**Product**
A floor-mounted six-axis industrial robot arm for cleanrooms. It is sold through automation dealers to plants that handle glass, battery packs and panels.

**Why**
These loads are too heavy for small clean robots, and standard heavy robots shed dirt and are hard to wipe down. Dealers need standard connections and parts that they can replace on site.

**Performance**
- 150 kg at the tool flange, at a reach of 3,100 mm from the base's axis to the wrist centre
- Long grippers, used closer in: 1,200 Nm bending the wrist, 650 Nm about the tool's axis
- Base turns at least a full circle; wrist bends ±110°; forearm and tool each roll ±300°
- At least 75°/s on the first three axes, 90°/s on the next two, 160°/s at the tool
- Repeatability ±0.1 mm

**Environment**
- ISO class 5 cleanroom, wiped daily
- IP65
- No oil may drip on the goods

**Must fit**
- Tool face ISO 9409-1-160-11-M12
- Existing floor plates: eight M24 studs on an 840 mm circle, at 10° either side of 52°, 128°, 232° and 308°
- Existing cabinet: 400 V, three drives of 48 A peak and three of 16 A, 24 V brake supply, one serial line with 24 V for electronics

**Limits**
- Mass 1,450 kg, without the cabinet
- Fixed base with its connector sockets within 1,200 x 1,000 mm
- Brakes hold every axis when power fails

**Business**
- 200 a year
- Works cost at most €60,000, without the cabinet

**Shop and suppliers**
Our own turning, milling, gear cutting, sheet-metal work, welding and assembly. Regular suppliers offer forging, sand, die and investment casting, moulding, extrusion, grinding, heat treatment, springs, painting, electronics and drive components.

The designer's answer:

**What full reach asks of the shoulder**

1. **Lengths.** The shoulder axis A2 stands 350 mm out from the base's axis and 750 mm up. A link of 1,250 mm and a forearm of 1,500 mm, set 55 mm below the elbow, give 350 + 1,250 + 1,501 = 3,101 mm. The flange lies 230 mm beyond the wrist centre.

2. **Shoulder torque.** I allow 150 kg for the link, 230 kg for the arm at the elbow and 110 kg for the extension and wrist. Stretched level, 9.81 x (150 x 2.98 + 150 x 0.625 + 230 x 1.25 + 110 x 2.55) gives 10.9 kNm. The A2 drive is rated at 7.0 kNm, so it can't hold this alone.

3. **Springs carry the rest.** A larger reducer and motor would cost more, and the cabinet's 48 A gives about 15 kNm at this speed, so holding would leave only 4 kNm for acceleration. A gas cylinder needs recharging and can leak. I choose three nested coil springs in a closed barrel, whose rod pulls a lug on the link. With the link level they give 29.5 kN at a lever of 177 mm, or 5.2 kNm. That leaves 5.7 kNm for the drive, and at most 6.7 with the link raised about 45° and the forearm level. With the link at its rear limit and the arm stretched back level, the same masses ask 9.7 kNm and the springs give only 1.9. That leaves 7.8 kNm, which is above the drive's rating but within its peak.

**One link, with the load in the centre plane**

4. **Link on one side.** A forked link would need a second shoulder bearing and take the space of the A2 motor. The single link stands beside the column, and the forearm returns to the centre plane. The payload then puts almost no sideways moment on A2's bearings. The counterbalance pulls 280 mm to one side, so they must still bear 29.5 x 0.28 = 8.3 kNm of tilt.

5. **Elbow.** Payload and wrist ask 9.81 x (150 x 1.73 + 110 x 1.3) = 3.9 kNm of A3, which is rated at 5.0 kNm.

**Keeping motors out of the wrist**

6. **Motors behind the elbow.** Three 13 kg motors in the wrist would add 39 x 9.81 x 1.5 = 570 Nm to A3, over half of its reserve, and need moving cables there. They stand on the arm's rear instead and drive three concentric shafts. The middle motor turns the innermost shaft directly; belts turn the two tubes. No cable passes beyond the arm's rear part, so the wrist can roll ±350°.

7. **Whirling.** A 15 mm shaft 1.13 m long, held only at its ends, whirls at (π/2) x 5,120 x 0.00375 / 1.127² = 24 Hz, or 1,400 rpm. It must run at 3,220 rpm. Two steady bearings cut its longest span to 0.47 m and raise this to about 8,200 rpm. The middle tube has two as well.

8. **Inside the wrist.** Mitre gears and toothed belts carry A5 and A6 round the corner. The gears have straight teeth, which our mill can cut; shims set their backlash. Eccentric idlers tighten the belts. Each belt, here and at the rear motors, is a pair that runs edge to edge on the same pulleys, 2 x 7.5 mm here and 2 x 10 mm there: if a single belt broke, the wrist could drop its load although the brakes are closed. The rear motors' shafts have no room for wider pairs. The three wrist axes are coupled, and the controller must correct for that.

**Torque through each joint**

9. **Drives.** One main and one wrist motor type, with resolvers and 24 V spring-closed brakes, serve all six axes. Cycloidal reducers give stiffness and little play. Motor torque times ratio is cut by losses and the reducer's rating:

| Axis | Ratio | Rated / peak, Nm | Speed, °/s | Motor, rpm |
|---|---|---|---|---|
| A1 | 257 | 7,000 / 15,000 | 86 | 3,680 |
| A2 | 253 | 7,000 / 15,000 | 84 | 3,540 |
| A3 | 236 | 5,000 / 12,500 | 84 | 3,310 |
| A4 | 185 | 1,550 / 3,900 | 100 | 3,080 |
| A5 | 171 | 1,400 / 3,900 | 110 | 3,140 |
| A6 | 105 | 800 / 2,000 | 184 | 3,220 |

The motors may run at 4,000 rpm.

10. **Locating and clamping.** Several round dowels beside a spigot would fight it. Each output joint is centred once, and where angle matters a single diamond pin sets it. Screws carry torque by friction. At A2, 12 x 103 kN x 0.135 m x 0.15 = 25 kNm. At A3, 16 x 55 kN x 0.091 m x 0.15 = 12.0 kNm would be just under the drive's peak, and the 16 kNm of a friction of 0.2 would hang on well degreased faces. So a diamond-coated shim, 0.1 mm thick, lies between them: a friction of 0.3, still to be proved, gives 24 kNm. At A4, 13 x 24 kN x 0.086 m x 0.15 = 4.0 kNm barely exceeds the drive's peak of 3.9, so the friction there must be measured too.

**More than a turn, with cables through the middle**

11. **Base.** A fixed stop would block a full circle. A lug under the column throws a lever in the base from one end of its slot to the other, which allows 370°. The A1 motor stands off centre, so that 15 cables and earth wires can rise through an 80 mm bore. They have a loop of slack in the base.

12. **Hose.** A 48 mm hose crosses shoulder and elbow, clamped on both sides of each. Each motor cable runs unbroken from base to plug. At the elbow 1,330 mm hang free.

**Surfaces that stay clean**

13. **Sealing.** Gears run in oil behind shaft seals. The spring barrel breathes through four 0.2 µm filters, and its rod has a wiper. Painted castings, a polished stainless skirt and closed wrist covers can be wiped.

**Making 200 a year**

- Sand castings suit hollow bodies at this volume; die-casting tools would not pay back within the cost limit. Castings get 3 mm of stock on machined faces, draft and cored heavy places.
- Base, column, wrist body and barrel are ductile iron. Link, arm housing, extension and swivel housing are A356-T6, to save moving mass.
- The extension sees 2.5 kNm at its screw groove, radii 100.5 and 91.5 mm: about 10 MPa at rest. Stiffness and casting set its wall; fatigue at the groove's corners, with the arm accelerating, has still to be worked out.
- Shafts and gear blanks are turned; seal tracks are hardened and ground. The motor plate is milled.
- Lids, lever and clamp rings are laser cut. The skirt is spun.
- Reducers, motors, bearings, belts, seals, buffers, connectors and the A3 friction shim are bought.

**Assembly and service**

1. Fit the stop lever, A1 reducer, skirt and connector box to the base.
2. Lower the column on, then fit the cable tube and A1 motor.
3. Fit the A2 reducer and link. Its screws go in from the motor's side, before the motor.
4. Pin in the counterbalance with the link near upright, where spring force is low.
5. Build the arm with its shafts on a bench, slip the friction shim over the A3 reducer's spigot and join the arm there.
6. Build the wrist apart and slide it onto the splined shafts.
7. Lay the cables, fill the oil and set zero with the gauge cartridges.

The A6 motor comes off alone with its coupling. The rear belts are tightened by shifting their motors, and checked through capped ports.

**Check against the brief**

| Target | Verdict |
|---|---|
| 150 kg at 3,100 mm | Reach met: 3,101 mm, with 5.7 of 7.0 kNm at A2. Not shown with the link raised: 6.7 is too close on allowed masses, so link, arm and wrist must be weighed. Missed by the drive alone for long holds stretched far back: up to 7.8 kNm, which A2's brake takes with its 12 kNm. The A2 reducer's tilting capacity is to be tested |
| Wrist moments | A5 and A6 meet them: 1,400 and 800 Nm. With 150 kg and the forearm level, A3 bears 1.2 + 9.81 x (0.15 x 1.5 + 0.11 x 1.3) = 4.8 of 5.0 kNm, and A2 7.5, above its rated 7.0, with the link raised 45°; how close in such loads must stay is to be worked out; the A6 reducer's tilting capacity is to be tested |
| Ranges | Met: base 370°, bend ±125°, rolls ±350° |
| Speeds | Met: 84, 100 and 184°/s at the slowest axis of each group |
| Repeatability | To be tested; stiff reducers serve it |
| ISO class 5, IP65, no drips | To be tested; the moving hose is the main doubt |
| Tool face, floor studs, cabinet | Met: 11 M12 threads on 160 mm; eight 26 mm bushes on 840 mm, at the given angles; three 48 A and three 16 A drives, 24 V brakes, one serial line |
| Mass | To be weighed; 1,285 kg expected |
| Base size | Met: about 1,045 x 895 mm, without mating plugs |
| Brakes | Met: 48 x 253 = 12 kNm at A2 against 7.8, 11 at A3 against 4.8, 3.3 at A4 and 18 x 171 = 3.1 kNm at A5 against 1.2, 1.9 at A6 against 0.65; A1 lifts nothing; A4 to A6 hold through paired belts, and that one of a pair holds alone is to be tested |
| Works cost | Not costed; sand castings, two motor types and coil springs serve it |

**Weak spots**
- With the arm stretched back and the link more than about 30° behind upright, A2 exceeds its rated torque, so long holds there need the brake. The controller must close it by itself whenever a hold asks more than 7.0 kNm of A2; this costs a short wait before the next move. No arm is delivered until its controller has this command.
- The friction of 0.3 at A3's shim and of 0.15 at A4's output must still be proved on sample joints before release.
- In the last 20° of elbow travel at each end, I estimate the hose bends to 2.9 diameters, where I want 3. Its free length or the arm's clamp must change before release.
- Stop buffers must be renewed after a blow at speed.
- Screws at the rear of the extension and of the wrist body need a ball-ended driver or an angle head.
- That either belt of a pair holds the load alone must still be tested before release. The A5 belts in the wrist have the most to hold: 1,200 Nm pulls them with 1,200 / 171 / 0.0306 = 230 N, and the brake slips at 18 / 0.0306 = 590 N.
- If one belt of a pair breaks, the other runs on and nothing shows it. Both must be looked at every year: the rear ones with a camera probe through their ports, the wrist's with the side cover off.

design.py (build123d, millimetres) builds the pieces and their assembly, and ends with product, the parts list, where each made piece names the folder of its shop programs. Its other words: bodies: what moves as one, the first standing still; joins: how the copies of a body hold; joints: a tree, each at 0 in the pose drawn; loops: pins that close a linkage; couples: gears, screws, belts and cables; followers: pushed along until they touch; springs: their two ends; cables: drawn only; order: each copy with the way it comes from, and how far; show: about six seconds of the product at work; stands: false if it is held, hung or bolted down; mounted: what a wall, door or bench holds; pushed: stays until it is moved on; yearly: how many are made in a year; spec: the ratings, loads, sizes and flows of such a product; drives: what moves each axis; tools: tool points with their payload. Part 1 of 6:

FILE: design.py
"""Six-axis cleanroom robot: 150 kg at a reach of 3100 mm."""
import math
from bisect import bisect
from functools import cache
from itertools import accumulate
from typing import NamedTuple

from build123d import *


# ---------------------------------------------------------------- axes and pose
A2_OUT, A2_HIGH = 350, 750
LINK_LENGTH = 1250
ARM_DROP = 55  # A4 lies this far under A3
WRIST_X = 1500  # from A3 to the wrist centre
FLANGE_X = 230  # from the wrist centre to the flange's face
POSE = {"A1": 72, "A2": -114, "A3": 98, "A4": 0, "A5": 0, "A6": 0}
LIMITS = {"A1": (-185, 185), "A2": (-146, 0), "A3": (-119, 155), "A4": (-350, 350), "A5": (-125, 125), "A6": (-350, 350)}

# ---------------------------------------------------------------- shop sizes
STOCK = 3  # on the machined faces of castings
PLAY, WIDE_PLAY = 0.04, 0.15  # off a pilot's diameter: to 100, and above
SLIP = 0.03  # off a shaft in a keyed hub
TIGHT, DRIVEN = 0.03, 0.06  # of a light and of a heavy press fit
SNUG, RING_FIT = 0.012, 0.02  # of a shaft in a bearing, k5; of a bearing in its seat, N7
BOND_PLAY = 0.02  # of a bearing that slides into its seat, H7, on retaining compound
CLIP_PLAY = 0.1  # of a circlip in the width of its groove
GASKET_T, GASKET_GAP = 1, 0.8  # free, and squeezed
GROMMET_SQUEEZE = 2  # a side
LEAD = 0.5  # lead-in chamfer
ENTRY = 1.5  # lead-in of the shafts and sockets that meet out of sight
LIP = 0.15  # a side, of a shaft seal on its shaft and in its seat
PITCH = {3: 0.5, 4: 0.7, 5: 0.8, 6: 1, 8: 1.25, 10: 1.5, 12: 1.75, 16: 2, 20: 2.5}
CLEAR = {3: 3.4, 4: 4.5, 5: 5.5, 6: 6.6, 8: 9, 10: 11, 12: 13.5, 16: 17.5, 20: 22}
HEAD = {3: 5.5, 4: 7, 5: 8.5, 6: 10, 8: 13, 10: 16, 12: 18, 16: 24, 20: 30}  # ISO 4762
SOCKET = {3: 2.5, 4: 3, 5: 4, 6: 5, 8: 6, 10: 8, 12: 10, 16: 14, 20: 17}


def outer_seat(bearing):
    return bearing[1] - RING_FIT


def bonded_seat(bearing):
    return bearing[1] + BOND_PLAY


def pilot(d):
    return d - (PLAY if d <= 100 else WIDE_PLAY)


def ring(circle, count, start=0.0):
    """Even places on a bolt circle."""
    return tuple(polar(circle / 2, start + 360 * k / count) for k in range(count))


def polar(radius, angle):
    return radius * math.cos(math.radians(angle)), radius * math.sin(math.radians(angle))


def corners(a, b):
    return [(i * a / 2, j * b / 2) for i, j in ((1, 1), (-1, 1), (-1, -1), (1, -1))]


class Reducer(NamedTuple):
    """z = 0 is the face that the case is bolted to; the output looks along +z."""
    flange_d: float
    flange_t: float
    pilot_d: float
    pilot_l: float
    out_d: float
    out_z: float
    case_screw: int
    case_spots: list
    case_sink: float  # depth of the counterbores
    out_screw: int
    out_spots: list
    ratio: float
    kg: float


RED1 = Reducer(566, 55, 480, 70, 450, 65, 16, ring(526, 16, 11.25), 17, 16, ring(418, 16, 11.25), 59.27, 140)
RED2 = Reducer(452, 52, 370, 88, 330, 60, 12, ring(420, 20, 9), 13, 16, ring(270, 12, 20), 252.91, 100)
RED3 = Reducer(330, 52, 270, 65, 240, 60, 12, ring(302, 16, 11.25), 13, 12, ring(182, 16, 11.25), 236.36, 50)
RED4 = Reducer(232, 75, 186, 18, 166, 134, 10, ring(212, 16, 11.25), 0, 8, [s for k, s in enumerate(ring(172, 16)) if k not in (4, 8, 12)], 185, 21)  # no screws behind the ribs and the belt arm
RED5 = Reducer(230, 30, 186, 35, 164, 45, 8, ring(208, 16, 11.25), 0, 10, ring(138, 16, 11.25), 171, 15)
RED6 = Reducer(196, 32, 156, 16, 138, 50, 8, ring(177, 16, 11.25), 0, 10, ring(78, 10), 105, 8)
A1_SPIGOT, A1_SPIGOT_H = 290, 5  # centres the column, and with it the pinion and the cable tube
A2_SPIGOT, A3_SPIGOT, SPIGOT_H = 220, 140, 26  # on the outputs of A2 and A3
DOWELS = {"A1": (12, [(0, 209)]), "A2": (12, [polar(135, 5)]), "A3": (12, [polar(91, 45)]), "A4": (10, [(0, -86)]), "A6": (8, [(0, 58)])}  # diameter and place on the outputs, ordered within 0.05; each is twice its diameter long
# A spigot centres each joint (a round dowel the motor plate), and one diamond pin, relieved toward it, sets the angle. The screws carry the torque by friction, on degreased faces
DIAMOND_LAND, DIAMOND_WIDE, DIAMOND_PLAY = 0.25, 0.7, 0.025  # of its free half: each land, and across the relief, in diameters; off the diameter, f7
PIN_COLLAR, COLLAR_ROOM = (10, 2), (11, 2.1)  # the diamond pins that stand in aluminium have a collar, which the next piece shuts in a counterbore: diameter and height of both
CLAMP_RINGS = {"A2": (242, 296, 19.05), "A3": (160, 204, 4.76)}  # steel rings inside the link arm's hubs: bore, outside, thickness. A3's lies under its screws' heads
FRICTION_SHIM = (142, 236, 0.1)  # diamond-coated, between A3's output and the link arm: bore, outside, thickness
RING_SPOTS, A2_HEAD_Z = [polar(135, a) for a in (155, 215)], -73  # A2's is the nut of its screws, which pass through the reducer from the motor's side; two small screws hold it till then
PLUG_D, PLUG_L = 10, 10  # M10x1 of the oil plugs and the gauge cartridges
GAUGE_L, GAUGE_GAP, NOTCH_D = 24, 4, 6  # a cartridge's length, and how far it ends from the link that has the notch
RED4_HEAD, RED4_RECESS = 194, 120


class Motor(NamedTuple):
    """z = 0 is the flange's face; the shaft points along +z."""
    square: float
    corner_d: float
    flange_t: float
    length: float
    pilot_d: float
    shaft_d: float
    shaft_l: float
    key: tuple  # width, height over the axis
    screw: int
    spots: list
    kg: float


MAIN = Motor(190, 250, 14, 280, 180, 32, 58, (10, 19), 12, ring(215, 4, 45), 26)
SMALL = Motor(142, 190, 11, 196, 130, 22, 72, (6, 13.5), 8, ring(165, 4, 45), 13)
PILOT_H = 3

# ---------------------------------------------------------------- base
BASE_R, FOOT_H, BASE_WALL = 447, 112, 12
CONE_R0, CONE_R1, SKIRT_Z = 412, 362, 320
SKIRT_R0, SKIRT_R1, SKIRT_HOLE, SKIRT_T = 426, 371, 680, 1.52
SKIRT_SPOTS = ring(702, 6)
A1_SEAT_Z = 270
POCKETS = (52, 128, 232, 308)  # angles of the four bolt pockets
POCKET_R, POCKET_W, POCKET_Z = 386, 204, 35
FLOOR_SPOTS = [polar(420, a + b) for a in POCKETS for b in (-10, 10)]
PIN_SPOTS = [polar(420, a) for a in POCKETS]
BUSH_BORE, BUSH_D, BUSH_HEAD, BUSH_HEAD_H = 26, 32, 48, 12  # the base is lowered over M24 floor studs; their nuts go on in the pockets, with a ring spanner
BOX_X, BOX_Z, PORT_D = -452, 56, 70  # the connector box's pad and its cable port
BOX_SPOTS = corners(170, 56)
BOX_W, BOX_H, BOX_DEEP, BOX_WALL, BOX_LOW = 300, 220, 110, 7, 50
LID_T, LID_Z = 4.76, BOX_DEEP + GASKET_GAP
LID_POSTS = [(i * (BOX_W - 22) / 6, j * (BOX_H - 22) / 2) for j in (-1, 0, 1) for i in ((-3, -1, 1, 3) if j else (-3, 3))]
LID_SPOTS = [(x, y + BOX_H / 2 - BOX_LOW) for x, y in LID_POSTS]
HATCH_AT, HATCH_CUT, HATCH_RIM, HATCH_T = (0, 102), (150, 56), 14, 3.04  # the board's plugs are reached here, with the lid on
HATCH_SPOTS = [(i * (HATCH_CUT[0] + HATCH_RIM) / 2, j * (HATCH_CUT[1] + HATCH_RIM) / 2) for j in (-1, 1) for i in (-1, 0, 1)]
BOARD_W, BOARD_H, BOARD_T, BOARD_Y, BOARD_LIFT = 160, 80, 1.6, 108, 8
BOARD_SPOTS = corners(BOARD_W - 10, BOARD_H - 10)
HEADERS = {"A1": (-52, -29), "A2": (52, -29), "arm": (0, -29), "data": (68, 7)}  # on the board
HEADER_H = 9
POWER_AT, DATA_AT, EARTH_AT = (0, 13), (108, 42), (105, 0)  # on the lid
POWER_CUT, POWER_SPOTS = (120, 82), corners(148, 70)  # size 48 B bulkhead housing
DATA_CUT = 25  # M25 thread of the data socket
BASE_EARTH_AT = (62, 0)  # in the box's floor
BAR, BAR_AT, BAR_PITCH = (12.7, 120, 6.35), (116, 75), 15  # the earth bar in the box: a screw at each end, and a terminal for each conductor between them
BAR_WIRES = ("base", "column earth", "arm earth", "link earth", "supply", "lid")
BAR_SPOTS = [(0, (k - (len(BAR_WIRES) + 1) / 2) * BAR_PITCH) for k in range(len(BAR_WIRES) + 2)]
DRAIN_ANGLE, DRAIN_Z, DRAIN_BOSS, DRAIN_PORT_Z = 153, 56, (30, 36), -58  # A1's oil runs from the bottom of its reducer down a hose to a plug in the base's rear
NIPPLE_THREAD, NIPPLE_L, DRAIN_HOSE_D = 7, 24, 10
MAIN_POWER_D, WRIST_POWER_D, RESOLVER_D, EARTH_D, A2_HOSE_D = 13, 10, 7, 4, 36
# Each cable's diameter and place: in the hose that runs to the arm, and in the port
BUNDLE = {"A3 power": (MAIN_POWER_D, 0, 2), "A4 power": (WRIST_POWER_D, -14, -1), "A5 power": (WRIST_POWER_D, 14, -1), "A6 power": (WRIST_POWER_D, 0, -13), "A4 resolver": (RESOLVER_D, -12, 11),
          "A3 resolver": (RESOLVER_D, -4, 16), "A6 resolver": (RESOLVER_D, 4, 16), "A5 resolver": (RESOLVER_D, 12, 11), "arm earth": (EARTH_D, -10, -12), "link earth": (EARTH_D, 10, -12)}
BUNDLE_UP = 9
WAYS = {name: (d, u, v + BUNDLE_UP) for name, (d, u, v) in BUNDLE.items()} | {"A1 power": (MAIN_POWER_D, -12, -20), "A1 resolver": (RESOLVER_D, -25, 13), "A2 power": (MAIN_POWER_D, 12, -20),
                                                                             "A2 resolver": (RESOLVER_D, 25, 13), "column earth": (EARTH_D, -26, -6)}
# A1's drag stop: a lug under the column throws a lever in the base from one end of its slot to the other, which lets the column turn more than once round
DRAG_R, DRAG_T, DRAG_Z, DRAG_L, DRAG_W, DRAG_SWING = 298, 19.05, BOX_Z, 322, 56, 20
DRAG_PIN, DRAG_LUG_W, DRAG_BUFFER_Z = (20, 20, 16), 44, 357  # the shoulder screw's diameter, length and thread
DRAG_SLOT_W, DRAG_SLOT_R, DRAG_PAD_ARC = 32, 6, 64  # the slot's width and corners; over this angle the web round it is as deep as the reducer's flange

# ---------------------------------------------------------------- column
COLUMN_Z = A1_SEAT_Z + RED1.out_z
BRIM_R, RIM_R, RIM_Z, DECK_Z, COLUMN_WALL = 435, 372, 430, 397, 14
RIM_BOSS_AT = polar(RIM_R - 8, -49)
HUB_R, GEAR_ROOM_R, GEAR_ROOM_Z = 236, 140, 372
HUB_BLEND = 35  # under the deck, where the counterbalance's pull enters the hub
MODULE, WHEEL_TEETH, PINION_TEETH, GEAR_Z, GEAR_W = 2.5, 104, 24, 342, 26
MOTOR1_ANGLE, MOTOR1_Z = 165, 400
MOTOR1_AT = polar(MODULE * (WHEEL_TEETH + PINION_TEETH) / 2, MOTOR1_ANGLE)
TUBE_D, TUBE_BORE, TUBE_LONG, TUBE_FLANGE, TUBE_FLANGE_T = 90, 80, 200, 116, 6
TUBE_SPOTS = ring(103, 4, 45)
TUBE_SEAL, GRIP_Z, GRIP_L = (110, 12), 340, 25  # the seal's outside and width; the insert that grips the cables
TUBE_SEAL_Z = GEAR_Z + GEAR_W - TUBE_SEAL[1]
GEAR_FILLER_AT, COLUMN_EARTH_AT = polar(100, 70), (-10, -92)  # on the deck
PORT_R, GAUGE1_R = 263, 270  # A1's plugs and its gauge stand on these circles, under caps in the deck
DRUM = [(232, 20), (226, 75), (212, 140), (190, 210), (166, 268)]  # radius, y
DRUM_Y, DRUM_MOUTH, MOTOR2_Y = 282, 150, 118
NECK = [(390, 8, 215, -330, -95, 3), (440, 8, 222, -352, -105, 3), (500, 8, 226, -402, -118, 3), (570, 8, 220, -462, -135, 3), (680, 8, 190, -505, -165, 3)]
DECK_HOLES = [polar(300, a) for a in (95, 120, 215, 275, 335)]  # for the studs that hold the casting on the mill
WINDOW_AT, WINDOW_W, WINDOW_H, WINDOW_R = (292, 474), 84, 60, 28  # the cable window in the neck: x and z, sizes, corners
WINDOW_COLLAR, WINDOW_DEEP = 20, 64  # the collar that frames it inside: width, and y of its end
RIB_Y, RIB_T = 172, 22
RIB = [(-310, 390), (-310, 432), (-70, 560), (200, 860), (260, 700), (150, 390)]
TRUNNION = (-350, 625)
BARREL_Y, CHEEK_GAP, CHEEK_T = -280, 310, 25
CHEEK_FOOT, CRADLE_Z = 435, 374
TIES_X, TIE_T, TIE_LOW, TIE_HIGH = (-336, -246), 26, 420, 508  # ribs under the barrel: the first ties cheek to cheek, the second the outer cheek to the rim
CHEEK_Y = BARREL_Y - CHEEK_GAP / 2 - CHEEK_T  # outer face of the outer cheek
CHEEK_TOP = [(-440, 485), (-392, 716), (-314, 724), (-136, 499)]
TOE_X, TOE_R = -170, 120  # the inner cheek's front edge runs out into the deck, over the hub
HEEL_X, HEEL_Z = (-346, -408), COLUMN_Z + 8  # its heel stands on the brim
CHEEK_TAPS = [(-337, 470), (-302, 488), (-192, 470)]
EYE_X, EYE_OUT, EYE_D, EYE_HOLE, EYE_T, EYE_SPAN = (-335, -175), 68, 132, 60, 12.7, 70
EYE_Y = CHEEK_Y + 22  # line of the lashing eyes' screws
CLAMP1_AT = (205, -170)
CLAMP_W, CLAMP_T, CLAMP_H, CLAMP_SPAN, HOSE_D = 86, 30, 33, 66, 48  # DIN 3015-1, size 6
CLAMP_PAD, CLAMP_COVER_T, CLAMP_NUT_T = (94, 40), 3, 6.35
STOP2_ANGLE, STOP2_R, STOP2_W, STOP2_T, STOP2_Y = 224, 248, 80, 50, -126
BUFFER_D, BUFFER_H, BUFFER_STUD, BUFFER_GAP = 50, 30, (10, 20), 4  # the gap is left at the end of the range
GAUGE_BLOCK, GAUGE_R, GAUGE_WAY = (44, 40, 34), 6, (-12, 25)  # sizes; corners; y and z of the cartridge, which lies along it
GAUGE_SPOTS = [(-12, 0), (12, 0)]

# ---------------------------------------------------------------- link arm: x along it, z to the rear
LINK_WALL = 20
LINK_ROWS = [(-204, -352, -84, -204, 204, 6), (30, -358, -84, -204, 204, 6), (170, -374, -104, -190, 186, 6), (320, -390, -142, -170, 162, 6), (520, -404, -174, -148, 146, 6),
             (720, -407, -190, -135, 135, 6), (930, -402, -198, -128, 128, 6), (1090, -390, -200, -134, 136, 6), (1230, -370, -200, -150, 150, 6), (1402, -338, -200, -150, 150, 6)]
LINK_ENDS = dict(start=(204, "y"), end=(150, "y"))
MOUTH = [(-20, -420), (-48, -340), (-92, -270), (-154, -205), (-230, -125)]  # the slanted opening at the shoulder: x, y
ARCH = (-62, -16, 118, 162)  # over it: x and z of its centre, half height, half width
HUB2_R, HUB3_R, HUB2_T, HUB3_T = 223, 162, 28, 24
EYE3 = (1243, 134, 116)  # the opening at the elbow: x of its centre, half length, half width
LUG_AT, LUG_R, LUG_T, LUG_GAP = (-10, 190), 52, 40, 64
PIN_D, PIN_NECK, PIN_HEAD, PIN_GROOVE = 35, 45, 54, (19, 9, 2.5)  # the groove for its set screw: distance from the head, width, depth
# The counterbalance hangs in self-aligning bearings, which follow the column's cheeks as they spring: spherical rollers in the eye, PTFE-lined spherical plain bearings at the trunnions
B22207, GE30, GE30_INNER, GE30_BALL = (35, 72, 28), (30, 47, 18), 22, 40.7
GE30_DEEP = (GE30[2] + GE30_INNER) / 2  # its wider inner ring lies flush with the barrel
EYE_STOP = LUG_GAP / 2 + 1.5  # from the fork's middle to the spot face in its inner lug, which locates the eye
LINK_TAPS, LINK_TAP_Y, LINK_BOSS_D = [(600 + x, z) for x, z in corners(150, 146)], -408, 28
LINK_PADS = [(196, -385), (1060, -401)]  # x, and y of the face
PAD_L, PAD_W, PAD_SPAN = 140, 40, 32
STOP2_LUG_T, STOP2_ROOT = 54, 130  # the lugs of A2's buffers, and how far under a buffer they run into the hub
STOP3_R, STOP3_W, STOP3_Y, STOP3_LUG_T, STOP3_TIP = 192, 60, -153, 46, 202
STOP3_WEB_Y, STOP3_WEB_T = -95, 28  # the web that ties the lugs of A3's buffers to each other and to the arm's flange
LINK_CLAMPS, LINK_CLAMP_GRIP = [(235, -200), (720, -256)], 27  # x and y of the hose in its two clamps inside; the metal under their screws, which go in from the far side
LINK_EARTH_X = 1128  # in the opening at the elbow

# ---------------------------------------------------------------- arm: x along A4 from A3
A3_FACE_Y, MOTOR3_Y = -125, 118
ARM_WALL, ARM_BACK, ARM_FRONT, EXTENSION_FRONT = 13, -156, 558, 958
ARM_ROWS = [(ARM_BACK - STOCK, -90, 90, -228, 228, 6, 0), (-60, -112, 106, -226, 226, 5, 0), (40, -122, 112, -204, 220, 4, 0), (140, -123, 116, -164, 186, 3.2, 0),
            (240, -123, 120, -137, 146, 2.6, 0), (360, -122, 121, -124, 127, 2.15, 0), (460, -121, 121, -121, 122, 2, 0), (ARM_FRONT + STOCK, -120, 120, -120, 120, 2, 0)]
SCOOP = [(-200, -97), (150, -97), (440, -125)]  # the flat that clears the link arm: x, y
SCOOP_WALL = 18  # it carries the arm into the A3 flange
BOSS3_R = 168
BOSS3_BACK = [(26, BOSS3_R, (0, 0)), (66, 132, (24, 16))]  # the flange's back is a cone that leans forward, and meets the wall there without a groove: depth, radius, centre
BOSS3_BLEND, RECESS3_BLEND, PAD3_BLEND = 20, 5, 8  # the arm's load passes here: at the A3 flange's root, in the hose clamp's recess, and round its pad inside
PLATE_W, PLATE_H, PLATE_T, PLATE_R = 180, 456, 22, 44
MOTOR_PITCH = 152
PLATE_SPOTS = [(y, z) for y in (-80, 80) for z in (-108, -48, 48, 108)]
PLATE_DOWELS = [(-74, 0), (74, 0)]
BELT_PORTS = [(-117, 76), (-137, -76)]  # x and z of the holes through which the rear belts are seen and their tension is measured
CLAMP3_AT, CLAMP3_TILT, CLAMP3_TURN = (210, -84, 178), 16, 10  # the hose's centre in the arm's clamp, which aims it past the link arm's end
BELLY_PAD, BELLY_PAD_D, BELLY_PAD_H = (150, -16, -170), 64, 36  # cast under the arm
HOLDER_AT, HOLDER_Z, HOLDER, HOLDER_WAY = (268, 70), 148, (90, 30, 44), (-18, 20)  # grips the upper motors' cables: place, sizes, x and z of the bundle in it
ARM_EARTH_AT, ARM_EARTH_Z = (186, -4), 172
GAUGE_AT = (STOP3_TIP + GAUGE_GAP + GAUGE_BLOCK[0] / 2, 78)  # x, z
JOINT_PILOT, JOINT_SPOTS, JOINT_T = 186, ring(218, 20, 9), 12
JOINT_DOWELS, JOINT_WASHER = ring(218, 1), (8.4, 16, 1.6)  # hard washers spread the screws' preload on the aluminium
EXTENSION = [(120, 0), (119, 40), (109, 150), (106, 300), (106, 335), (116, 368), (116, 400)]  # radius, distance
EXTENSION_WALL, FRONT_PILOT = 11, 176
A4_FACE = 1010

# ---------------------------------------------------------------- wrist drives
BELT_PITCH, BELT_T, GROOVE_R, GROOVE_H, GROOVE_TIP = 8, 2.2, 2.6, 3.6, 0.8  # HTD 8M
REAR_TEETH, REAR_W, WRIST_TEETH, WRIST_W, RIM_T, RIM_H = 32, 22, 24, 18, 2, 4
BELT5_X, BELT4_X = ARM_BACK + 2, ARM_BACK + 28  # rear edges of the two rear belts' pulleys
TUBES = {"A4": (60.325, 4.5, 60, -40, 1058), "A5": (34.925, 5.7, 34, -72, 1110)}  # cold-drawn, bore within 0.15: stock, wall, ground seat, from, to
A6_FROM, A6_TO, A6_SOCKET_D, A6_GRIP, A6_PLUG_IN = -105.5, 1021.5, 22, 26, 42  # the innermost shaft, cut to float 1 between its motor's shaft and the stub; the socket on its front end
SPLINES, SPLINE_M, SPLINE_PLAY = {15: 17, 25: 30}, 0.8, 0.03  # DIN 5480: diameter and teeth; module; play between the flanks
HOB_RUN_OUT, NECK_BALL = 9, 6.35  # the A6 drive shaft is too long for the lathe, so its necks are cut with a ball mill
SPLINE_ANGLE = 25  # the steepest hob's, for the standard's 30
SEAT_L = 30
SET_SCREW, SET_SCREW_L = 5, 5
B6707, B6702, B6905 = (35, 44, 5), (15, 21, 4), (25, 42, 9)
STEADIES, STEADY_X = {"A5": (B6707, "A4"), "A6": (B6702, "A5")}, (330, 800)  # bearings that keep the two inner shafts from whirling, and the tubes that they run in
STEADY_RINGS, STEADY_CORD, STEADY_SQUEEZE = {"A5": 47, "A6": 20}, 2, 0.35  # the O-rings that centre their sleeves in those tubes: free bore, cord, squeeze
STEADY_L, STEADY_PLAY, STEADY_GROOVES, STEADY_GROOVE_W = 20, 0.4, (8, 14), 2.7
BELT_TAKE_UP, MOTOR_HOLE = 1.5, 11  # each way, of the two belt motors, and the holes in their flanges
APEX5, APEX6 = 1244, 1324
MITRE_M, MITRE_TEETH, MITRE_FACE, MITRE_FRONT, MITRE_BACK, MITRE_HUB = 4, 16, 13, 26, 48, 38
MITRE_THIN = 0.07  # off each gear's teeth
SHAFT_D, SHAFT_BORE, CORE_D = 25, 17, 15
GEAR_SEAT, STUB_SEAT, SEAL_TRACK = 26, 17, 24.9  # steps, so that a gear passes freely over the bearings' seats, and a bearing over the seal's track
GEAR_SEAL, CORE_SEAL, SWIVEL_SEAL = (25, 42, 7), (15, 28, 7), (70, 85, 8)  # the mitre gears run in oil behind these
STUB_SEAL_Z, CORE_SEAL_Z = (MITRE_FRONT - 4 - count * CORE_SEAL[2] for count in (2, 1))  # the seals on the two inner shafts, from the apex of the hollow shaft that holds each
CARTRIDGE_D, CARTRIDGE_SEAT, CARTRIDGE_END, CARTRIDGE_FLANGE, CARTRIDGE_FLATS = 70, 116, 122, 102, 76
CARTRIDGE_SPOTS = [polar(43.5, a) for a in (60, 120, 240, 300)]
CARTRIDGE_SHIM_T, STUB_SHIM = 0.61, (15.1, 21, 0.5)  # each gear's shim is picked at assembly, from 0.3 to 0.9, for its contact pattern and 0.14 of backlash
INNER_BELT, OUTER_BELT = 123, 144  # distances of the wrist's pulleys from the middle
WRIST_BELT_W = 15
IDLERS, IDLER_THROW = {"A5": (APEX5, OUTER_BELT, 1380, 21.8), "A6": (APEX6, INNER_BELT, 1430, 26.3)}, 3  # first pulley, belt, x and z of the toothed idler inside it; the eccentric that sets it
IDLER_TEETH = {"A5": 32, "A6": 24}
B6005, B6902, B6809, B6812, B6914 = (25, 47, 12), (15, 28, 7), (45, 58, 7), (60, 78, 10), (70, 100, 16)
SUPPORT_D, SUPPORT_T, SUPPORT_BORE, SUPPORT_SPOTS = 88, 12, 51, ring(73, 4, 45)  # holds the tubes' rear bearing in the motor plate
NOSE_BEARING_X, NOSE_CLIP = 1351, (24, 29.4, 1.2)  # DIN 472 for 28: bore, outside, thickness

# ---------------------------------------------------------------- wrist
BODY_X = A4_FACE + RED4.out_z
BODY_FLANGE_T, BODY_NECK_R, BODY_WALL = 18, 78, 9
BODY_ROWS = [(1201, -96, 96, -96, 96, 2.2), (1262, -109, 116, -100, 100, 2.8), (1340, -110, 142, -100, 100, 3.6), (1420, -110, 153, -98, 98, 4.5), (1494, -110, 153, -96, 96, 5), (1596, -110, 153, -96, 96, 5)]
NEAR_Y, FAR_Y, FAR_SEAT = -103, 125, 140  # inner faces of the fork, and the seat of the far bolt ring
SWING_R, NOSE_CLEAR = 119, 102
PAD5_D, PAD5_H, PAD5_STUD, PAD5_ALONG = 40, 12, (8, 10), 158  # A5's buffers, in the fork's throat, meet the case of the A6 reducer
COVER_X, COVER_R0, COVER_R1, COVER_Y, COVER_WALL = 1250, 66, 84, -180, 6
COVER_SPOTS = [(1193, 0), (1284, 59), (1284, -59), (1420, 68), (1420, -68), *((WRIST_X + x, z) for x, z in (polar(75, a) for a in (-90, -45, 0, 45, 90)))]
COVER_PLUGS = [(1229, 0), (1447, 0)]  # in its face: a probe finds oil or belt dust here
FILLER_AT, FILLER_D = (1334, -96, -84), 36  # black screw cap under the side cover
CAP_D, CAP_PILOT, CAP_T, CAP_SPOTS = 112, 70, 8, ring(94, 4, 45)
A5_FACE = FAR_Y - RED5.out_z
A6_FACE, SWIVEL_NEAR = 140, -86
TOOL_D, TOOL_BACK_D, TOOL_RECESS, TOOL_CIRCLE, TOOL_PILOT = 200, 184, 100, 160, 60  # ISO 9409-1-160-11-M12
TOOL_PIN, *TOOL_TAPS = ring(TOOL_CIRCLE, 12)

# ---------------------------------------------------------------- counterbalance: x from the trunnion to the link's lug
BARREL_BACK, BARREL_FRONT, BARREL_NOSE = -168, 368, 440
BARREL_HALF, BARREL_SHOULDER, BARREL_RIDGE, BARREL_ROUND, BARREL_WALL = 144, 92, 172, 64, 9
BAND_W, BAND_H = 76, 8
BARREL_SPOTS = [(0, 148), (0, -148), *corners(256, 158)]
BARREL_VENTS = corners(200, 180)  # each has a filter
BARREL_LID_T = 6.35
ROD_D, ROD_BACK, ROD_EYE_L, ROD_EYE_R, ROD_EYE_W = 38.1, -107, 72, 49, 44
GUIDE_D, GUIDE_L, GUIDE_GRIP, GUIDE_COLLAR, GUIDE_BORE = 56, 296, 72, (62, 12), 40  # the tube that holds the rod's two bushes far apart, inside the springs
ROD_BUSH = (ROD_D + 0.1, 42.06, 38.1)  # bore, outside, length
WIPER = (48, 7)  # outside, width
SPRINGS = {"Outer": (25, 248, 6.6, 517), "Middle": (20, 192, 8.6, 505), "Inner": (16, 146, 10.5, 491)}  # wire, outside, coils, free length
SPRING_SEAT, PISTON_X, PISTON_T, PISTON_R = BARREL_FRONT - 10, -133, 20, 125
SPRING_STEP = 6  # each spring is centred at both ends by the step that the next one stands on
SPRING_LIFT = {which: k * SPRING_STEP for k, which in enumerate(SPRINGS)}
SPRING_STEPS = [(outside / 2 - wire - 1, SPRING_LIFT[which] + z) for which, (wire, outside, _, _) in SPRINGS.items() for z in (0, SPRING_STEP)]  # radius, height


# ---------------------------------------------------------------- planes: z looks out of the face
def up(z, x=0, y=0):
    return Plane((x, y, z), (1, 0, 0), (0, 0, 1))


def down(z, x=0, y=0):
    return Plane((x, y, z), (1, 0, 0), (0, 0, -1))


def near(y, x=0, z=0):
    return Plane((x, y, z), (1, 0, 0), (0, -1, 0))


def far(y, x=0, z=0):
    return Plane((x, y, z), (1, 0, 0), (0, 1, 0))


def front(x, y=0, z=0):
    return Plane((x, y, z), (0, 1, 0), (1, 0, 0))


def back(x, y=0, z=0):
    return Plane((x, y, z), (0, 1, 0), (-1, 0, 0))


def tangent(angle, radius, y, along, x=0, z=0):
    """Round an axis along y through (x, z): a face at that angle and radius, set off along the circle, that looks back the way it was set off."""
    (rx, rz), (tx, tz), way = polar(1, angle), polar(1, angle + 90), math.copysign(1, along)
    return Plane((x + radius * rx + along * tx, y, z + radius * rz + along * tz), (rx, 0, rz), (-way * tx, 0, -way * tz))


# ---------------------------------------------------------------- machined features, which the programs read too
class Cut(NamedTuple):
    """face: a ring from inner to d, cleared to depth above the plane; flat: the same for a rectangle d; back: a ring under a wall;
    seat: a bore with a lead-in, from a hole of inner; bore: the same without a lead-in; pocket: without a fit; drill, sink (flat bottom), cone (countersink), ream, tap: holes;
    slot: d is its length and width. A hole's mouth is the diameter of its countersink."""
    kind: str
    plane: Plane
    d: float | tuple
    depth: float
    spots: list = [(0, 0)]
    inner: float = 0
    through: bool = False
    fine: float = 0  # the pitch of a fine thread
    mouth: float = 0

    @property
    def pitch(self):
        return self.fine or PITCH[self.d]

    @property
    def tap_room(self):
        """How much deeper than its thread a blind hole is drilled."""
        return 2.5 * self.pitch


def face(plane, d, inner=0, spots=[(0, 0)], high=STOCK + 1):
    return Cut("face", plane, d, high, spots, inner)


def seat(plane, d, depth, inner=None, spots=[(0, 0)]):
    return Cut("seat", plane, d, depth, spots, d - 2 * STOCK if inner is None else inner)


def tap(plane, size, depth, spots=[(0, 0)], through=False, fine=0):
    return Cut("tap", plane, size, depth, spots, through=through, fine=fine)


def drill(plane, d, depth, spots=[(0, 0)]):
    return Cut("drill", plane, d, depth, spots, through=True)


def dowel_holes(plane, d, spots, depth=None):
    """Reamed for half a dowel."""
    return Cut("ream", plane, d, depth or d + 1, spots)


def clip_groove(plane, clip, bore):
    """In a bore, over the plane, for a circlip (bore, outside, thickness)."""
    return Cut("back", plane.offset(clip[2] + CLIP_PLAY).reverse(), clip[1], clip[2] + CLIP_PLAY, inner=bore - 2)


def notch(plane):
    """The pin of a gauge cartridge drops into it at the axis's zeroing angle"""
    return Cut("drill", plane, 3, 3, mouth=NOTCH_D)


def gauge_way(plane, long):
    """Through a holder of that length, which ends where the cartridge does."""
    return tap(plane.offset(GAUGE_L - long), PLUG_D, GAUGE_L + 1, through=True, fine=1)


def revolved(points):
    """A solid about z from an outline of (radius, z)."""
    return Solid.revolve(Face(Wire.make_polygon([(r, 0, z) for r, z in points])), 360, Axis.Z)


def cutter(cut):
    """The room that one spot of a cut takes out."""
    if cut.kind == "flat":
        return Solid.make_box(*cut.d, cut.depth, Plane((-cut.d[0] / 2, -cut.d[1] / 2, 0)))
    if cut.kind == "slot":
        with BuildPart() as slot:
            with BuildSketch(Plane.XY.offset(1)):
                SlotOverall(*cut.d)
            extrude(amount=-cut.depth - 1)
        return slot.part.solid()
    r, low = cut.d / 2, -cut.depth
    if cut.kind in ("face", "back"):
        return revolved([(cut.inner / 2, 0), (r, 0), (r, cut.depth), (cut.inner / 2, cut.depth)])
    if cut.kind == "seat":
        return revolved([(0, low), (r, low), (r, -LEAD), (r + 2 * LEAD, LEAD), (0, LEAD)])
    if cut.kind == "cone":
        return revolved([(0, -r), (r + LEAD, LEAD), (0, LEAD)])
    if cut.kind == "tap" and not cut.through:
        core, end = r - cut.pitch / 2, low - cut.tap_room
        return revolved([(0, end), (core, end), (core, low), (r, low), (r, 1), (0, 1)])
    if cut.mouth:
        return revolved([(0, low), (r, low), (r, r - cut.mouth / 2), (cut.mouth / 2 + 1, 1), (0, 1)])
    return revolved([(0, low), (r, low), (r, 1), (0, 1)])


def places(cut, lift=0.0):
    return [cut.plane.location * Pos(x, y, lift) for x, y in cut.spots]


def machine(cuts):
    """Takes the machined features out of the part that is being built."""
    rooms = []
    for cut in cuts.values():
        room = cutter(cut)
        rooms += [room.moved(place) for place in places(cut)]
    add(rooms, mode=Mode.SUBTRACT)


def turn(points, plane=Plane.XY, mode=Mode.ADD, rounds={}):
    """Revolves an outline of (radius, z) about the plane's z; rounds gives radii at numbered corners."""
    section = Plane(plane.origin, plane.x_dir, -plane.y_dir)
    revolve(section * outline(points, rounds), Axis(plane.origin, plane.z_dir), mode=mode)


def outline(points, rounds={}):
    with BuildSketch() as sketch:
        Polygon(*points, align=None)
        for k, radius in rounds.items():
            fillet(sketch.vertices().sort_by_distance(points[k])[0], radius)
    return sketch.sketch


def slab(points, plane, thick, rounds={}, mode=Mode.ADD):
    extrude(plane * outline(points, rounds), thick, dir=plane.z_dir, mode=mode)


def disc(plane, d, thick, spots=[(0, 0)], mode=Mode.ADD):
    with Locations(plane), Locations(*spots):
        Cylinder(d / 2, thick, align=(Align.CENTER, Align.CENTER, Align.MIN), mode=mode)


def block(plane, w, h, thick, radius=0, spots=[(0, 0)], mode=Mode.ADD):
    with BuildSketch(plane) as sketch, Locations(*spots):
        RectangleRounded(w, h, radius) if radius else Rectangle(w, h)
    extrude(sketch.sketch, thick, dir=plane.z_dir, mode=mode)


# ---------------------------------------------------------------- flowing bodies, lofted through rows
def section(x, y0, y1, z0, z1, n, mid, slope):
    """The outline across X at x. n: 2 an ellipse, 6 nearly square. Both halves lean in from mid by slope, the draft."""
    y, half, edges = (y0 + y1) / 2, (y1 - y0) / 2, []
    for high in (z1 - mid, z0 - mid):
        lean = min(slope * abs(high), 0.6 * half)
        turns = [k * math.pi / 400 for k in range(401)]
        rise = [abs(math.sin(t)) ** (2 / n) if 0 < k < 400 else 0 for k, t in enumerate(turns)]
        fine = [Vector(x, y + (half - lean * r) * math.copysign(abs(math.cos(t)) ** (2 / n), math.cos(t)), mid + high * r) for t, r in zip(turns, rise)]
        run = [0, *accumulate((b - a).length for a, b in zip(fine, fine[1:]))]
        spots = [(bisect(run, s := run[-1] * k / 12) - 1, s) for k in range(1, 12)]
        points = [fine[0], *(fine[i] + (fine[i + 1] - fine[i]) * ((s - run[i]) / (run[i + 1] - run[i])) for i, s in spots), fine[-1]]
        ways = [Vector(0, -lean, way * high).normalized() * (run[-1] / 12) for way in (1, -1)]
        edges.append(Edge.make_spline(points, ways, parameters=list(range(13)), scale=False))
    return Wire(edges)


def barrel_end(row, depth):
    """Rows that close an end as a barrel about y."""
    x, y0, y1, z0, z1, n, mid = row
    return [(x + depth * (1 - math.sqrt(1 - f * f)), y0, y1, mid + (z0 - mid) * f, mid + (z1 - mid) * f, n, mid) for f in (0.12, 0.2, 0.3, 0.4, 0.5, 0.6, 0.7, 0.8, 0.87, 0.93, 0.97, 0.99, 1)]


def even(rows):
    """Rows at even steps, on curves that pass through the given ones and never overshoot them."""
    steps = [math.hypot(b[0] - a[0], max(abs(v - u) for u, v in zip(a[1:5], b[1:5]))) for a, b in zip(rows, rows[1:])]
    rates = [[(v - u) / h for u, v in zip(a, b)] for a, b, h in zip(rows, rows[1:], steps)]
    slopes = [rates[0], *([2 * p * q / (p + q) if p * q > 0 else 0 for p, q in zip(a, b)] for a, b in zip(rates, rates[1:])), rates[-1]]
    out, count = [], min(max(round(sum(steps) / 40), 12), 40)
    for i in range(count):
        s, k = i * sum(steps) / (count - 1), 0
        while k < len(steps) - 1 and s > steps[k]:
            s, k = s - steps[k], k + 1
        t, h = s / steps[k], steps[k]
        out.append([(1 + 2 * t) * (1 - t) ** 2 * a + t * (1 - t) ** 2 * h * p + t * t * (3 - 2 * t) * b + t * t * (t - 1) * h * q for a, b, p, q in zip(rows[k], rows[k + 1], slopes[k], slopes[k + 1])])
    return out


def body(rows, wall=0.0, start=None, end=None, past=(1, 1), draft=1.0, at=Plane.XY):
    """A smooth solid along X through rows (x, y0, y1, z0, z1, n, mid). With wall: the room inside, which runs past an open end."""
    rows = [(*r[:6], r[6] if len(r) > 6 else (r[3] + r[4]) / 2) for r in rows]
    if wall:
        pairs = [(rows[max(k - 1, 0)], rows[min(k + 1, len(rows) - 1)]) for k in range(len(rows))]
        rows = [(r[0], *(r[i] + wall * math.hypot(1, (b[i] - a[i]) / (b[0] - a[0])) * (1 if i % 2 else -1) for i in range(1, 5)), *r[5:]) for r, (a, b) in zip(rows, pairs)]
    for way, how, beyond in ((1, start, past[0]), (-1, end, past[1])):
        first, rest = (rows[0], rows[1:]) if way > 0 else (rows[-1], rows[-2::-1])
        first = (first[0] + way * (wall if how else -beyond * bool(wall)), *first[1:])
        rows = ((barrel_end(first, way * (how[0] - wall)) if how else [first]) + rest)[::way]
    return Solid.make_loft([at * section(*r, math.tan(math.radians(draft))) for r in even(rows)])


# ================================================================ base frame
BOX_PAD = back(BOX_X, z=BOX_Z)
DRAG_SEAT = back(DRAG_R + DRAG_PIN[1] / 2, z=DRAG_Z)
DRAIN_MOUTH, DRAIN_INLET = (Plane((*polar(r, DRAIN_ANGLE), DRAIN_Z), (0, 0, 1), (*polar(way, DRAIN_ANGLE), 0)) for r, way in ((BASE_R, 1), (BASE_R - DRAIN_BOSS[1], -1)))
BASE_CUTS = {
    "feet": face(down(0), 52, spots=FLOOR_SPOTS + PIN_SPOTS),
    "bush seats": seat(down(0), BUSH_D, POCKET_Z + 1, 0, FLOOR_SPOTS),
    "pin holes": drill(down(0), 20, POCKET_Z + 1, PIN_SPOTS),
    "skirt rim": face(up(SKIRT_Z), 2 * CONE_R1 + 4, SKIRT_HOLE - 20),
    "skirt screws": tap(up(SKIRT_Z), 5, 12, SKIRT_SPOTS),
    "reducer face": face(up(A1_SEAT_Z), RED1.flange_d + 12, RED1.pilot_d - 10),
    "reducer seat": seat(up(A1_SEAT_Z), RED1.pilot_d, 38),
    "reducer screws": tap(up(A1_SEAT_Z), 16, 38, RED1.case_spots, True),
    "box pad": Cut("flat", BOX_PAD, (210, 96), STOCK + 1),
    "box screws": tap(BOX_PAD, 8, 16, BOX_SPOTS),
    "earth screw": tap(BOX_PAD, 5, 12, [(-BASE_EARTH_AT[0], -BASE_EARTH_AT[1])]),
    "drag stop screw": tap(DRAG_SEAT, DRAG_PIN[2], 28),
    "drain": tap(DRAIN_MOUTH, PLUG_D, DRAIN_BOSS[1] + 1, through=True, fine=1),
}


@cache
def base_casting():
    bore, top, under = RED1.pilot_d / 2 - STOCK, A1_SEAT_Z + STOCK, A1_SEAT_Z - 34
    skin = [(BASE_R, 2), (BASE_R - 3, FOOT_H - 14), (BASE_R - 16, FOOT_H - 2), (CONE_R0, FOOT_H - 2), (CONE_R1 - 1, SKIRT_Z + STOCK)]
    with BuildPart() as solid:
        turn([(0, 2), *((r - 4, z - 4 * (z > 2)) for r, z in skin), (0, SKIRT_Z - 1)])  # the pads end inside the wall
    with BuildPart() as pocket_pad:
        block(up(2, POCKET_R - BASE_WALL + 50), 100, POCKET_W + 2 * BASE_WALL, 270)
        add(solid.part, mode=Mode.INTERSECT)
    with BuildPart() as port_pad:
        block(front(-BASE_R, z=BOX_Z), 210, 96, 32)
        add(solid.part, mode=Mode.INTERSECT)
    with BuildPart() as slot:  # for the drag stop
        flanks = [Vector(DRAG_W / 2, z).rotate(Axis.Z, -DRAG_SWING) for z in (under - DRAG_Z, top + 30 - DRAG_Z)]
        slab([(side * p.X, p.Y) for side in (1, -1) for p in flanks[::side]], front(DRAG_R - DRAG_SLOT_W / 2, z=DRAG_Z), DRAG_SLOT_W)
        fillet(slot.edges().group_by(Axis.Z)[1], DRAG_SLOT_R)
    with BuildPart() as slot_pad:
        revolve(Plane.XZ * outline([(bore, under), (CONE_R1 + 10, under), (CONE_R1 + 10, under + 18), (bore, under + 18)]), Axis.Z, DRAG_PAD_ARC)
    with BuildPart() as base:
        turn([*skin, (SKIRT_HOLE / 2 - 2, SKIRT_Z + STOCK), (SKIRT_HOLE / 2 - 4, top - 8), (RED1.flange_d / 2 + 6, top - 8), (RED1.flange_d / 2 + 2, top), (bore, top), (bore, under),
              (RED1.flange_d / 2, under), (RED1.flange_d / 2 + 20, under + 14), (CONE_R1 + 3, under + 14), (CONE_R0 - 9, FOOT_H - 16), (BASE_R - 16, FOOT_H - 22), (BASE_R - 14, 16), (CONE_R0 - 12, 14), (CONE_R0 - 12, 2)],
             rounds={1: 14, 2: 10, 6: 6, 13: 8, 15: 8})
        for angle in POCKETS:
            add(pocket_pad.part, rotation=(0, 0, angle))
        add(port_pad.part)
        disc(down(5), 50, 5 + STOCK, FLOOR_SPOTS + PIN_SPOTS)  # feet
        block(front(BOX_X - STOCK, z=BOX_Z), 204, 90, 30, 10)
        disc(DRAIN_MOUTH.offset(-DRAIN_BOSS[1]), *DRAIN_BOSS)
        for angle in POCKETS:
            block(up(POCKET_Z).rotated((0, 0, angle)), 120, POCKET_W, 300, 10, [(POCKET_R + 60, 0)], Mode.SUBTRACT)
        block(up(POCKET_Z, BASE_R + 13), 40, 60, 80, 8, mode=Mode.SUBTRACT)  # sighting notch at the front
        disc(front(BOX_X - 10, z=BOX_Z), PORT_D, 70, mode=Mode.SUBTRACT)
        pivot = DRAG_SEAT.origin.X
        slab([(pivot + 4, DRAG_Z - 20), (BASE_R - 20, 12), (BASE_R - 10, 12), (BASE_R - 12, FOOT_H - 18), (CONE_R0 - 6, FOOT_H - 10), (CONE_R1 + 8, under + 18), (pivot + 4, under + 18)], near(14), 28)  # rib for the drag stop
        disc(front(pivot, z=DRAG_Z), 44, 44)
        add(slot_pad.part, rotation=(0, 0, -DRAG_PAD_ARC / 2))
        add(slot.part, mode=Mode.SUBTRACT)
    return base.part


def make_base_frame():
    with BuildPart() as base:
        add(base_casting())
        machine(BASE_CUTS)
    return base.part


# ================================================================ rotating column
A2_FACE = near(0, A2_OUT, A2_HIGH)

MOTOR1_SEAT, MOTOR2_SEAT = up(MOTOR1_Z, *MOTOR1_AT), far(MOTOR2_Y, A2_OUT, A2_HIGH)
OUTER_CHEEK, INNER_CHEEK = near(CHEEK_Y + 2, *TRUNNION), far(2 * BARREL_Y - CHEEK_Y - 2, *TRUNNION)
TRUNNION_HEAD, TRUNNION_SPOTS = 72, ring(54, 3, 90)
CLAMP_SPOTS = [(-CLAMP_SPAN / 2, 0), (CLAMP_SPAN / 2, 0)]
CLAMP1_SEAT = up(MOTOR1_Z + 18, *CLAMP1_AT)
EYE_SPOTS = [(-EYE_SPAN / 2, 0), (EYE_SPAN / 2, 0)]
BUFFER1_SEATS = [plane(side * DRAG_LUG_W / 2, -DRAG_R, DRAG_BUFFER_Z) for plane, side in ((near, -1), (far, 1))]
GAUGE1_Z = A1_SEAT_Z + RED1.flange_t + GAUGE_GAP + GAUGE_L
GAUGE2_SEAT = Plane((A2_OUT + GAUGE_WAY[0], GAUGE_WAY[1] - RED2.out_z - 8, A2_HIGH + HUB2_R + GAUGE_GAP + GAUGE_BLOCK[0] / 2), (0, 0, 1), (0, -1, 0))  # over the link arm's hub
COLUMN_CUTS = {
    "A1 face": face(down(COLUMN_Z), 2 * HUB_R + 8, 2 * GEAR_ROOM_R - 10),
    "A1 seat": seat(down(COLUMN_Z), A1_SPIGOT, A1_SPIGOT_H + 1),
    "A1 dowel": dowel_holes(down(COLUMN_Z), DOWELS["A1"][0], [(x, -y) for x, y in DOWELS["A1"][1]]),
    "A1 screws": tap(down(COLUMN_Z), 16, 30, RED1.out_spots),
    "deck holes": drill(up(DECK_Z), 8, COLUMN_WALL + 2, DECK_HOLES),
    "eye screws": tap(down(CHEEK_FOOT, y=EYE_Y), 10, 16, [(x + dx, 0) for x in EYE_X for dx, _ in EYE_SPOTS]),
    "motor 1 face": Cut("flat", MOTOR1_SEAT, (MAIN.square + 6, MAIN.square + 6), STOCK + 1),
    "tube face": face(up(MOTOR1_Z), TUBE_FLANGE + 10, TUBE_D - 10),
    "tube seat": seat(up(MOTOR1_Z), TUBE_D, MOTOR1_Z - GEAR_ROOM_Z + 1),
    "motor 1 seat": seat(MOTOR1_SEAT, MAIN.pilot_d, PILOT_H + 1, 76),
    "motor 1 screws": tap(MOTOR1_SEAT, 12, 19, MAIN.spots),
    "tube screws": tap(up(MOTOR1_Z), 5, 12, TUBE_SPOTS),
    "clamp screws": tap(CLAMP1_SEAT, 6, 16, CLAMP_SPOTS),
    "earth screw": tap(up(DECK_Z), 5, 10, [COLUMN_EARTH_AT]),
    "gear filler": tap(up(DECK_Z), 10, DECK_Z - GEAR_ROOM_Z + 3, [GEAR_FILLER_AT], True, 1),
    "access hole": tap(up(DECK_Z), 16, COLUMN_WALL + 6, [(0, PORT_R)], True),
    "probe way": drill(up(DECK_Z, -GAUGE1_R), 14, DECK_Z - GAUGE1_Z),
    "gauge access": tap(up(DECK_Z, -GAUGE1_R), 16, 16, through=True),
    "gauge": gauge_way(up(GAUGE1_Z, -GAUGE1_R), GAUGE_L)._replace(mouth=14),
    **{f"buffer hole {k}": tap(plane, BUFFER_STUD[0], DRAG_LUG_W / 2, through=True) for k, plane in enumerate(BUFFER1_SEATS, 1)},
    "gauge screws": tap(GAUGE2_SEAT, 6, 12, GAUGE_SPOTS),
    "A2 face": face(A2_FACE, RED2.flange_d + 4, RED2.pilot_d - 10),
    "A2 seat": seat(A2_FACE, RED2.pilot_d, 40),
    "A2 screws": tap(A2_FACE, 12, 24, RED2.case_spots),
    "outer spot face": face(OUTER_CHEEK, TRUNNION_HEAD + 2),
    "outer trunnion": seat(OUTER_CHEEK, PIN_D, CHEEK_T, 0),
    "outer trunnion screws": tap(OUTER_CHEEK, 6, 12, TRUNNION_SPOTS),
    "cheek holes": tap(near(CHEEK_Y), 12, 16, CHEEK_TAPS),
    "motor 2 face": face(MOTOR2_SEAT, MAIN.corner_d + 6, 80),
    "motor 2 seat": seat(MOTOR2_SEAT, MAIN.pilot_d, PILOT_H + 1, 86),
    "motor 2 screws": tap(MOTOR2_SEAT, 12, 22, MAIN.spots, True),
    "A2 access holes": Cut("ream", MOTOR2_SEAT.offset(STOCK), B6902[1], 32, [tuple(Vector(x, -z).rotate(Axis.Z, POSE["A2"]))[:2] for x, z in RED2.out_spots], through=True),  # in line with A2's screws at every 30 degrees
    "inner spot face": face(INNER_CHEEK, TRUNNION_HEAD + 2),
    "inner trunnion": seat(INNER_CHEEK, PIN_D, CHEEK_T, 0),
    "inner trunnion screws": tap(INNER_CHEEK, 6, 12, TRUNNION_SPOTS),
}


def drum(inside=False):
    """The shoulder drum as a solid, or the rooms in it for the A2 reducer and its motor."""
    bore, seat_y = RED2.pilot_d / 2 - STOCK, MOTOR2_Y + STOCK
    with BuildPart() as shape:
        with BuildSketch(Plane((A2_OUT, 0, A2_HIGH), (0, 0, 1), (-1, 0, 0))):
            with BuildLine():
                if inside:
                    wall = [(r - COLUMN_WALL - 1, y - 4) for r, y in DRUM[2:]]
                    Polyline(wall[-1], (DRUM_MOUTH, DRUM_Y - 12), (DRUM_MOUTH, DRUM_Y + 9), (0, DRUM_Y + 9), (0, -9), (bore, -9), (bore, 36), (bore + 28, 44), (bore + 22, 99), (45, 99), (45, seat_y),
                             (MAIN.corner_d / 2 + 2, seat_y), (MAIN.corner_d / 2 + 8, seat_y - 7), (wall[0][0] - 6, seat_y - 7), wall[0])
                    Spline(*wall)
                else:
                    Polyline((DRUM_MOUTH + 8, DRUM_Y), (0, DRUM_Y), (0, -STOCK), (DRUM[0][0] - 5, -STOCK), (DRUM[0][0], 2), DRUM[0])
                    skin = Spline(*DRUM)
                    TangentArc(DRUM[-1], (DRUM_MOUTH + 8, DRUM_Y), tangent=skin % 1)
            make_face()
        revolve(axis=Axis((A2_OUT, 0, A2_HIGH), (0, 1, 0)))
    return shape.part
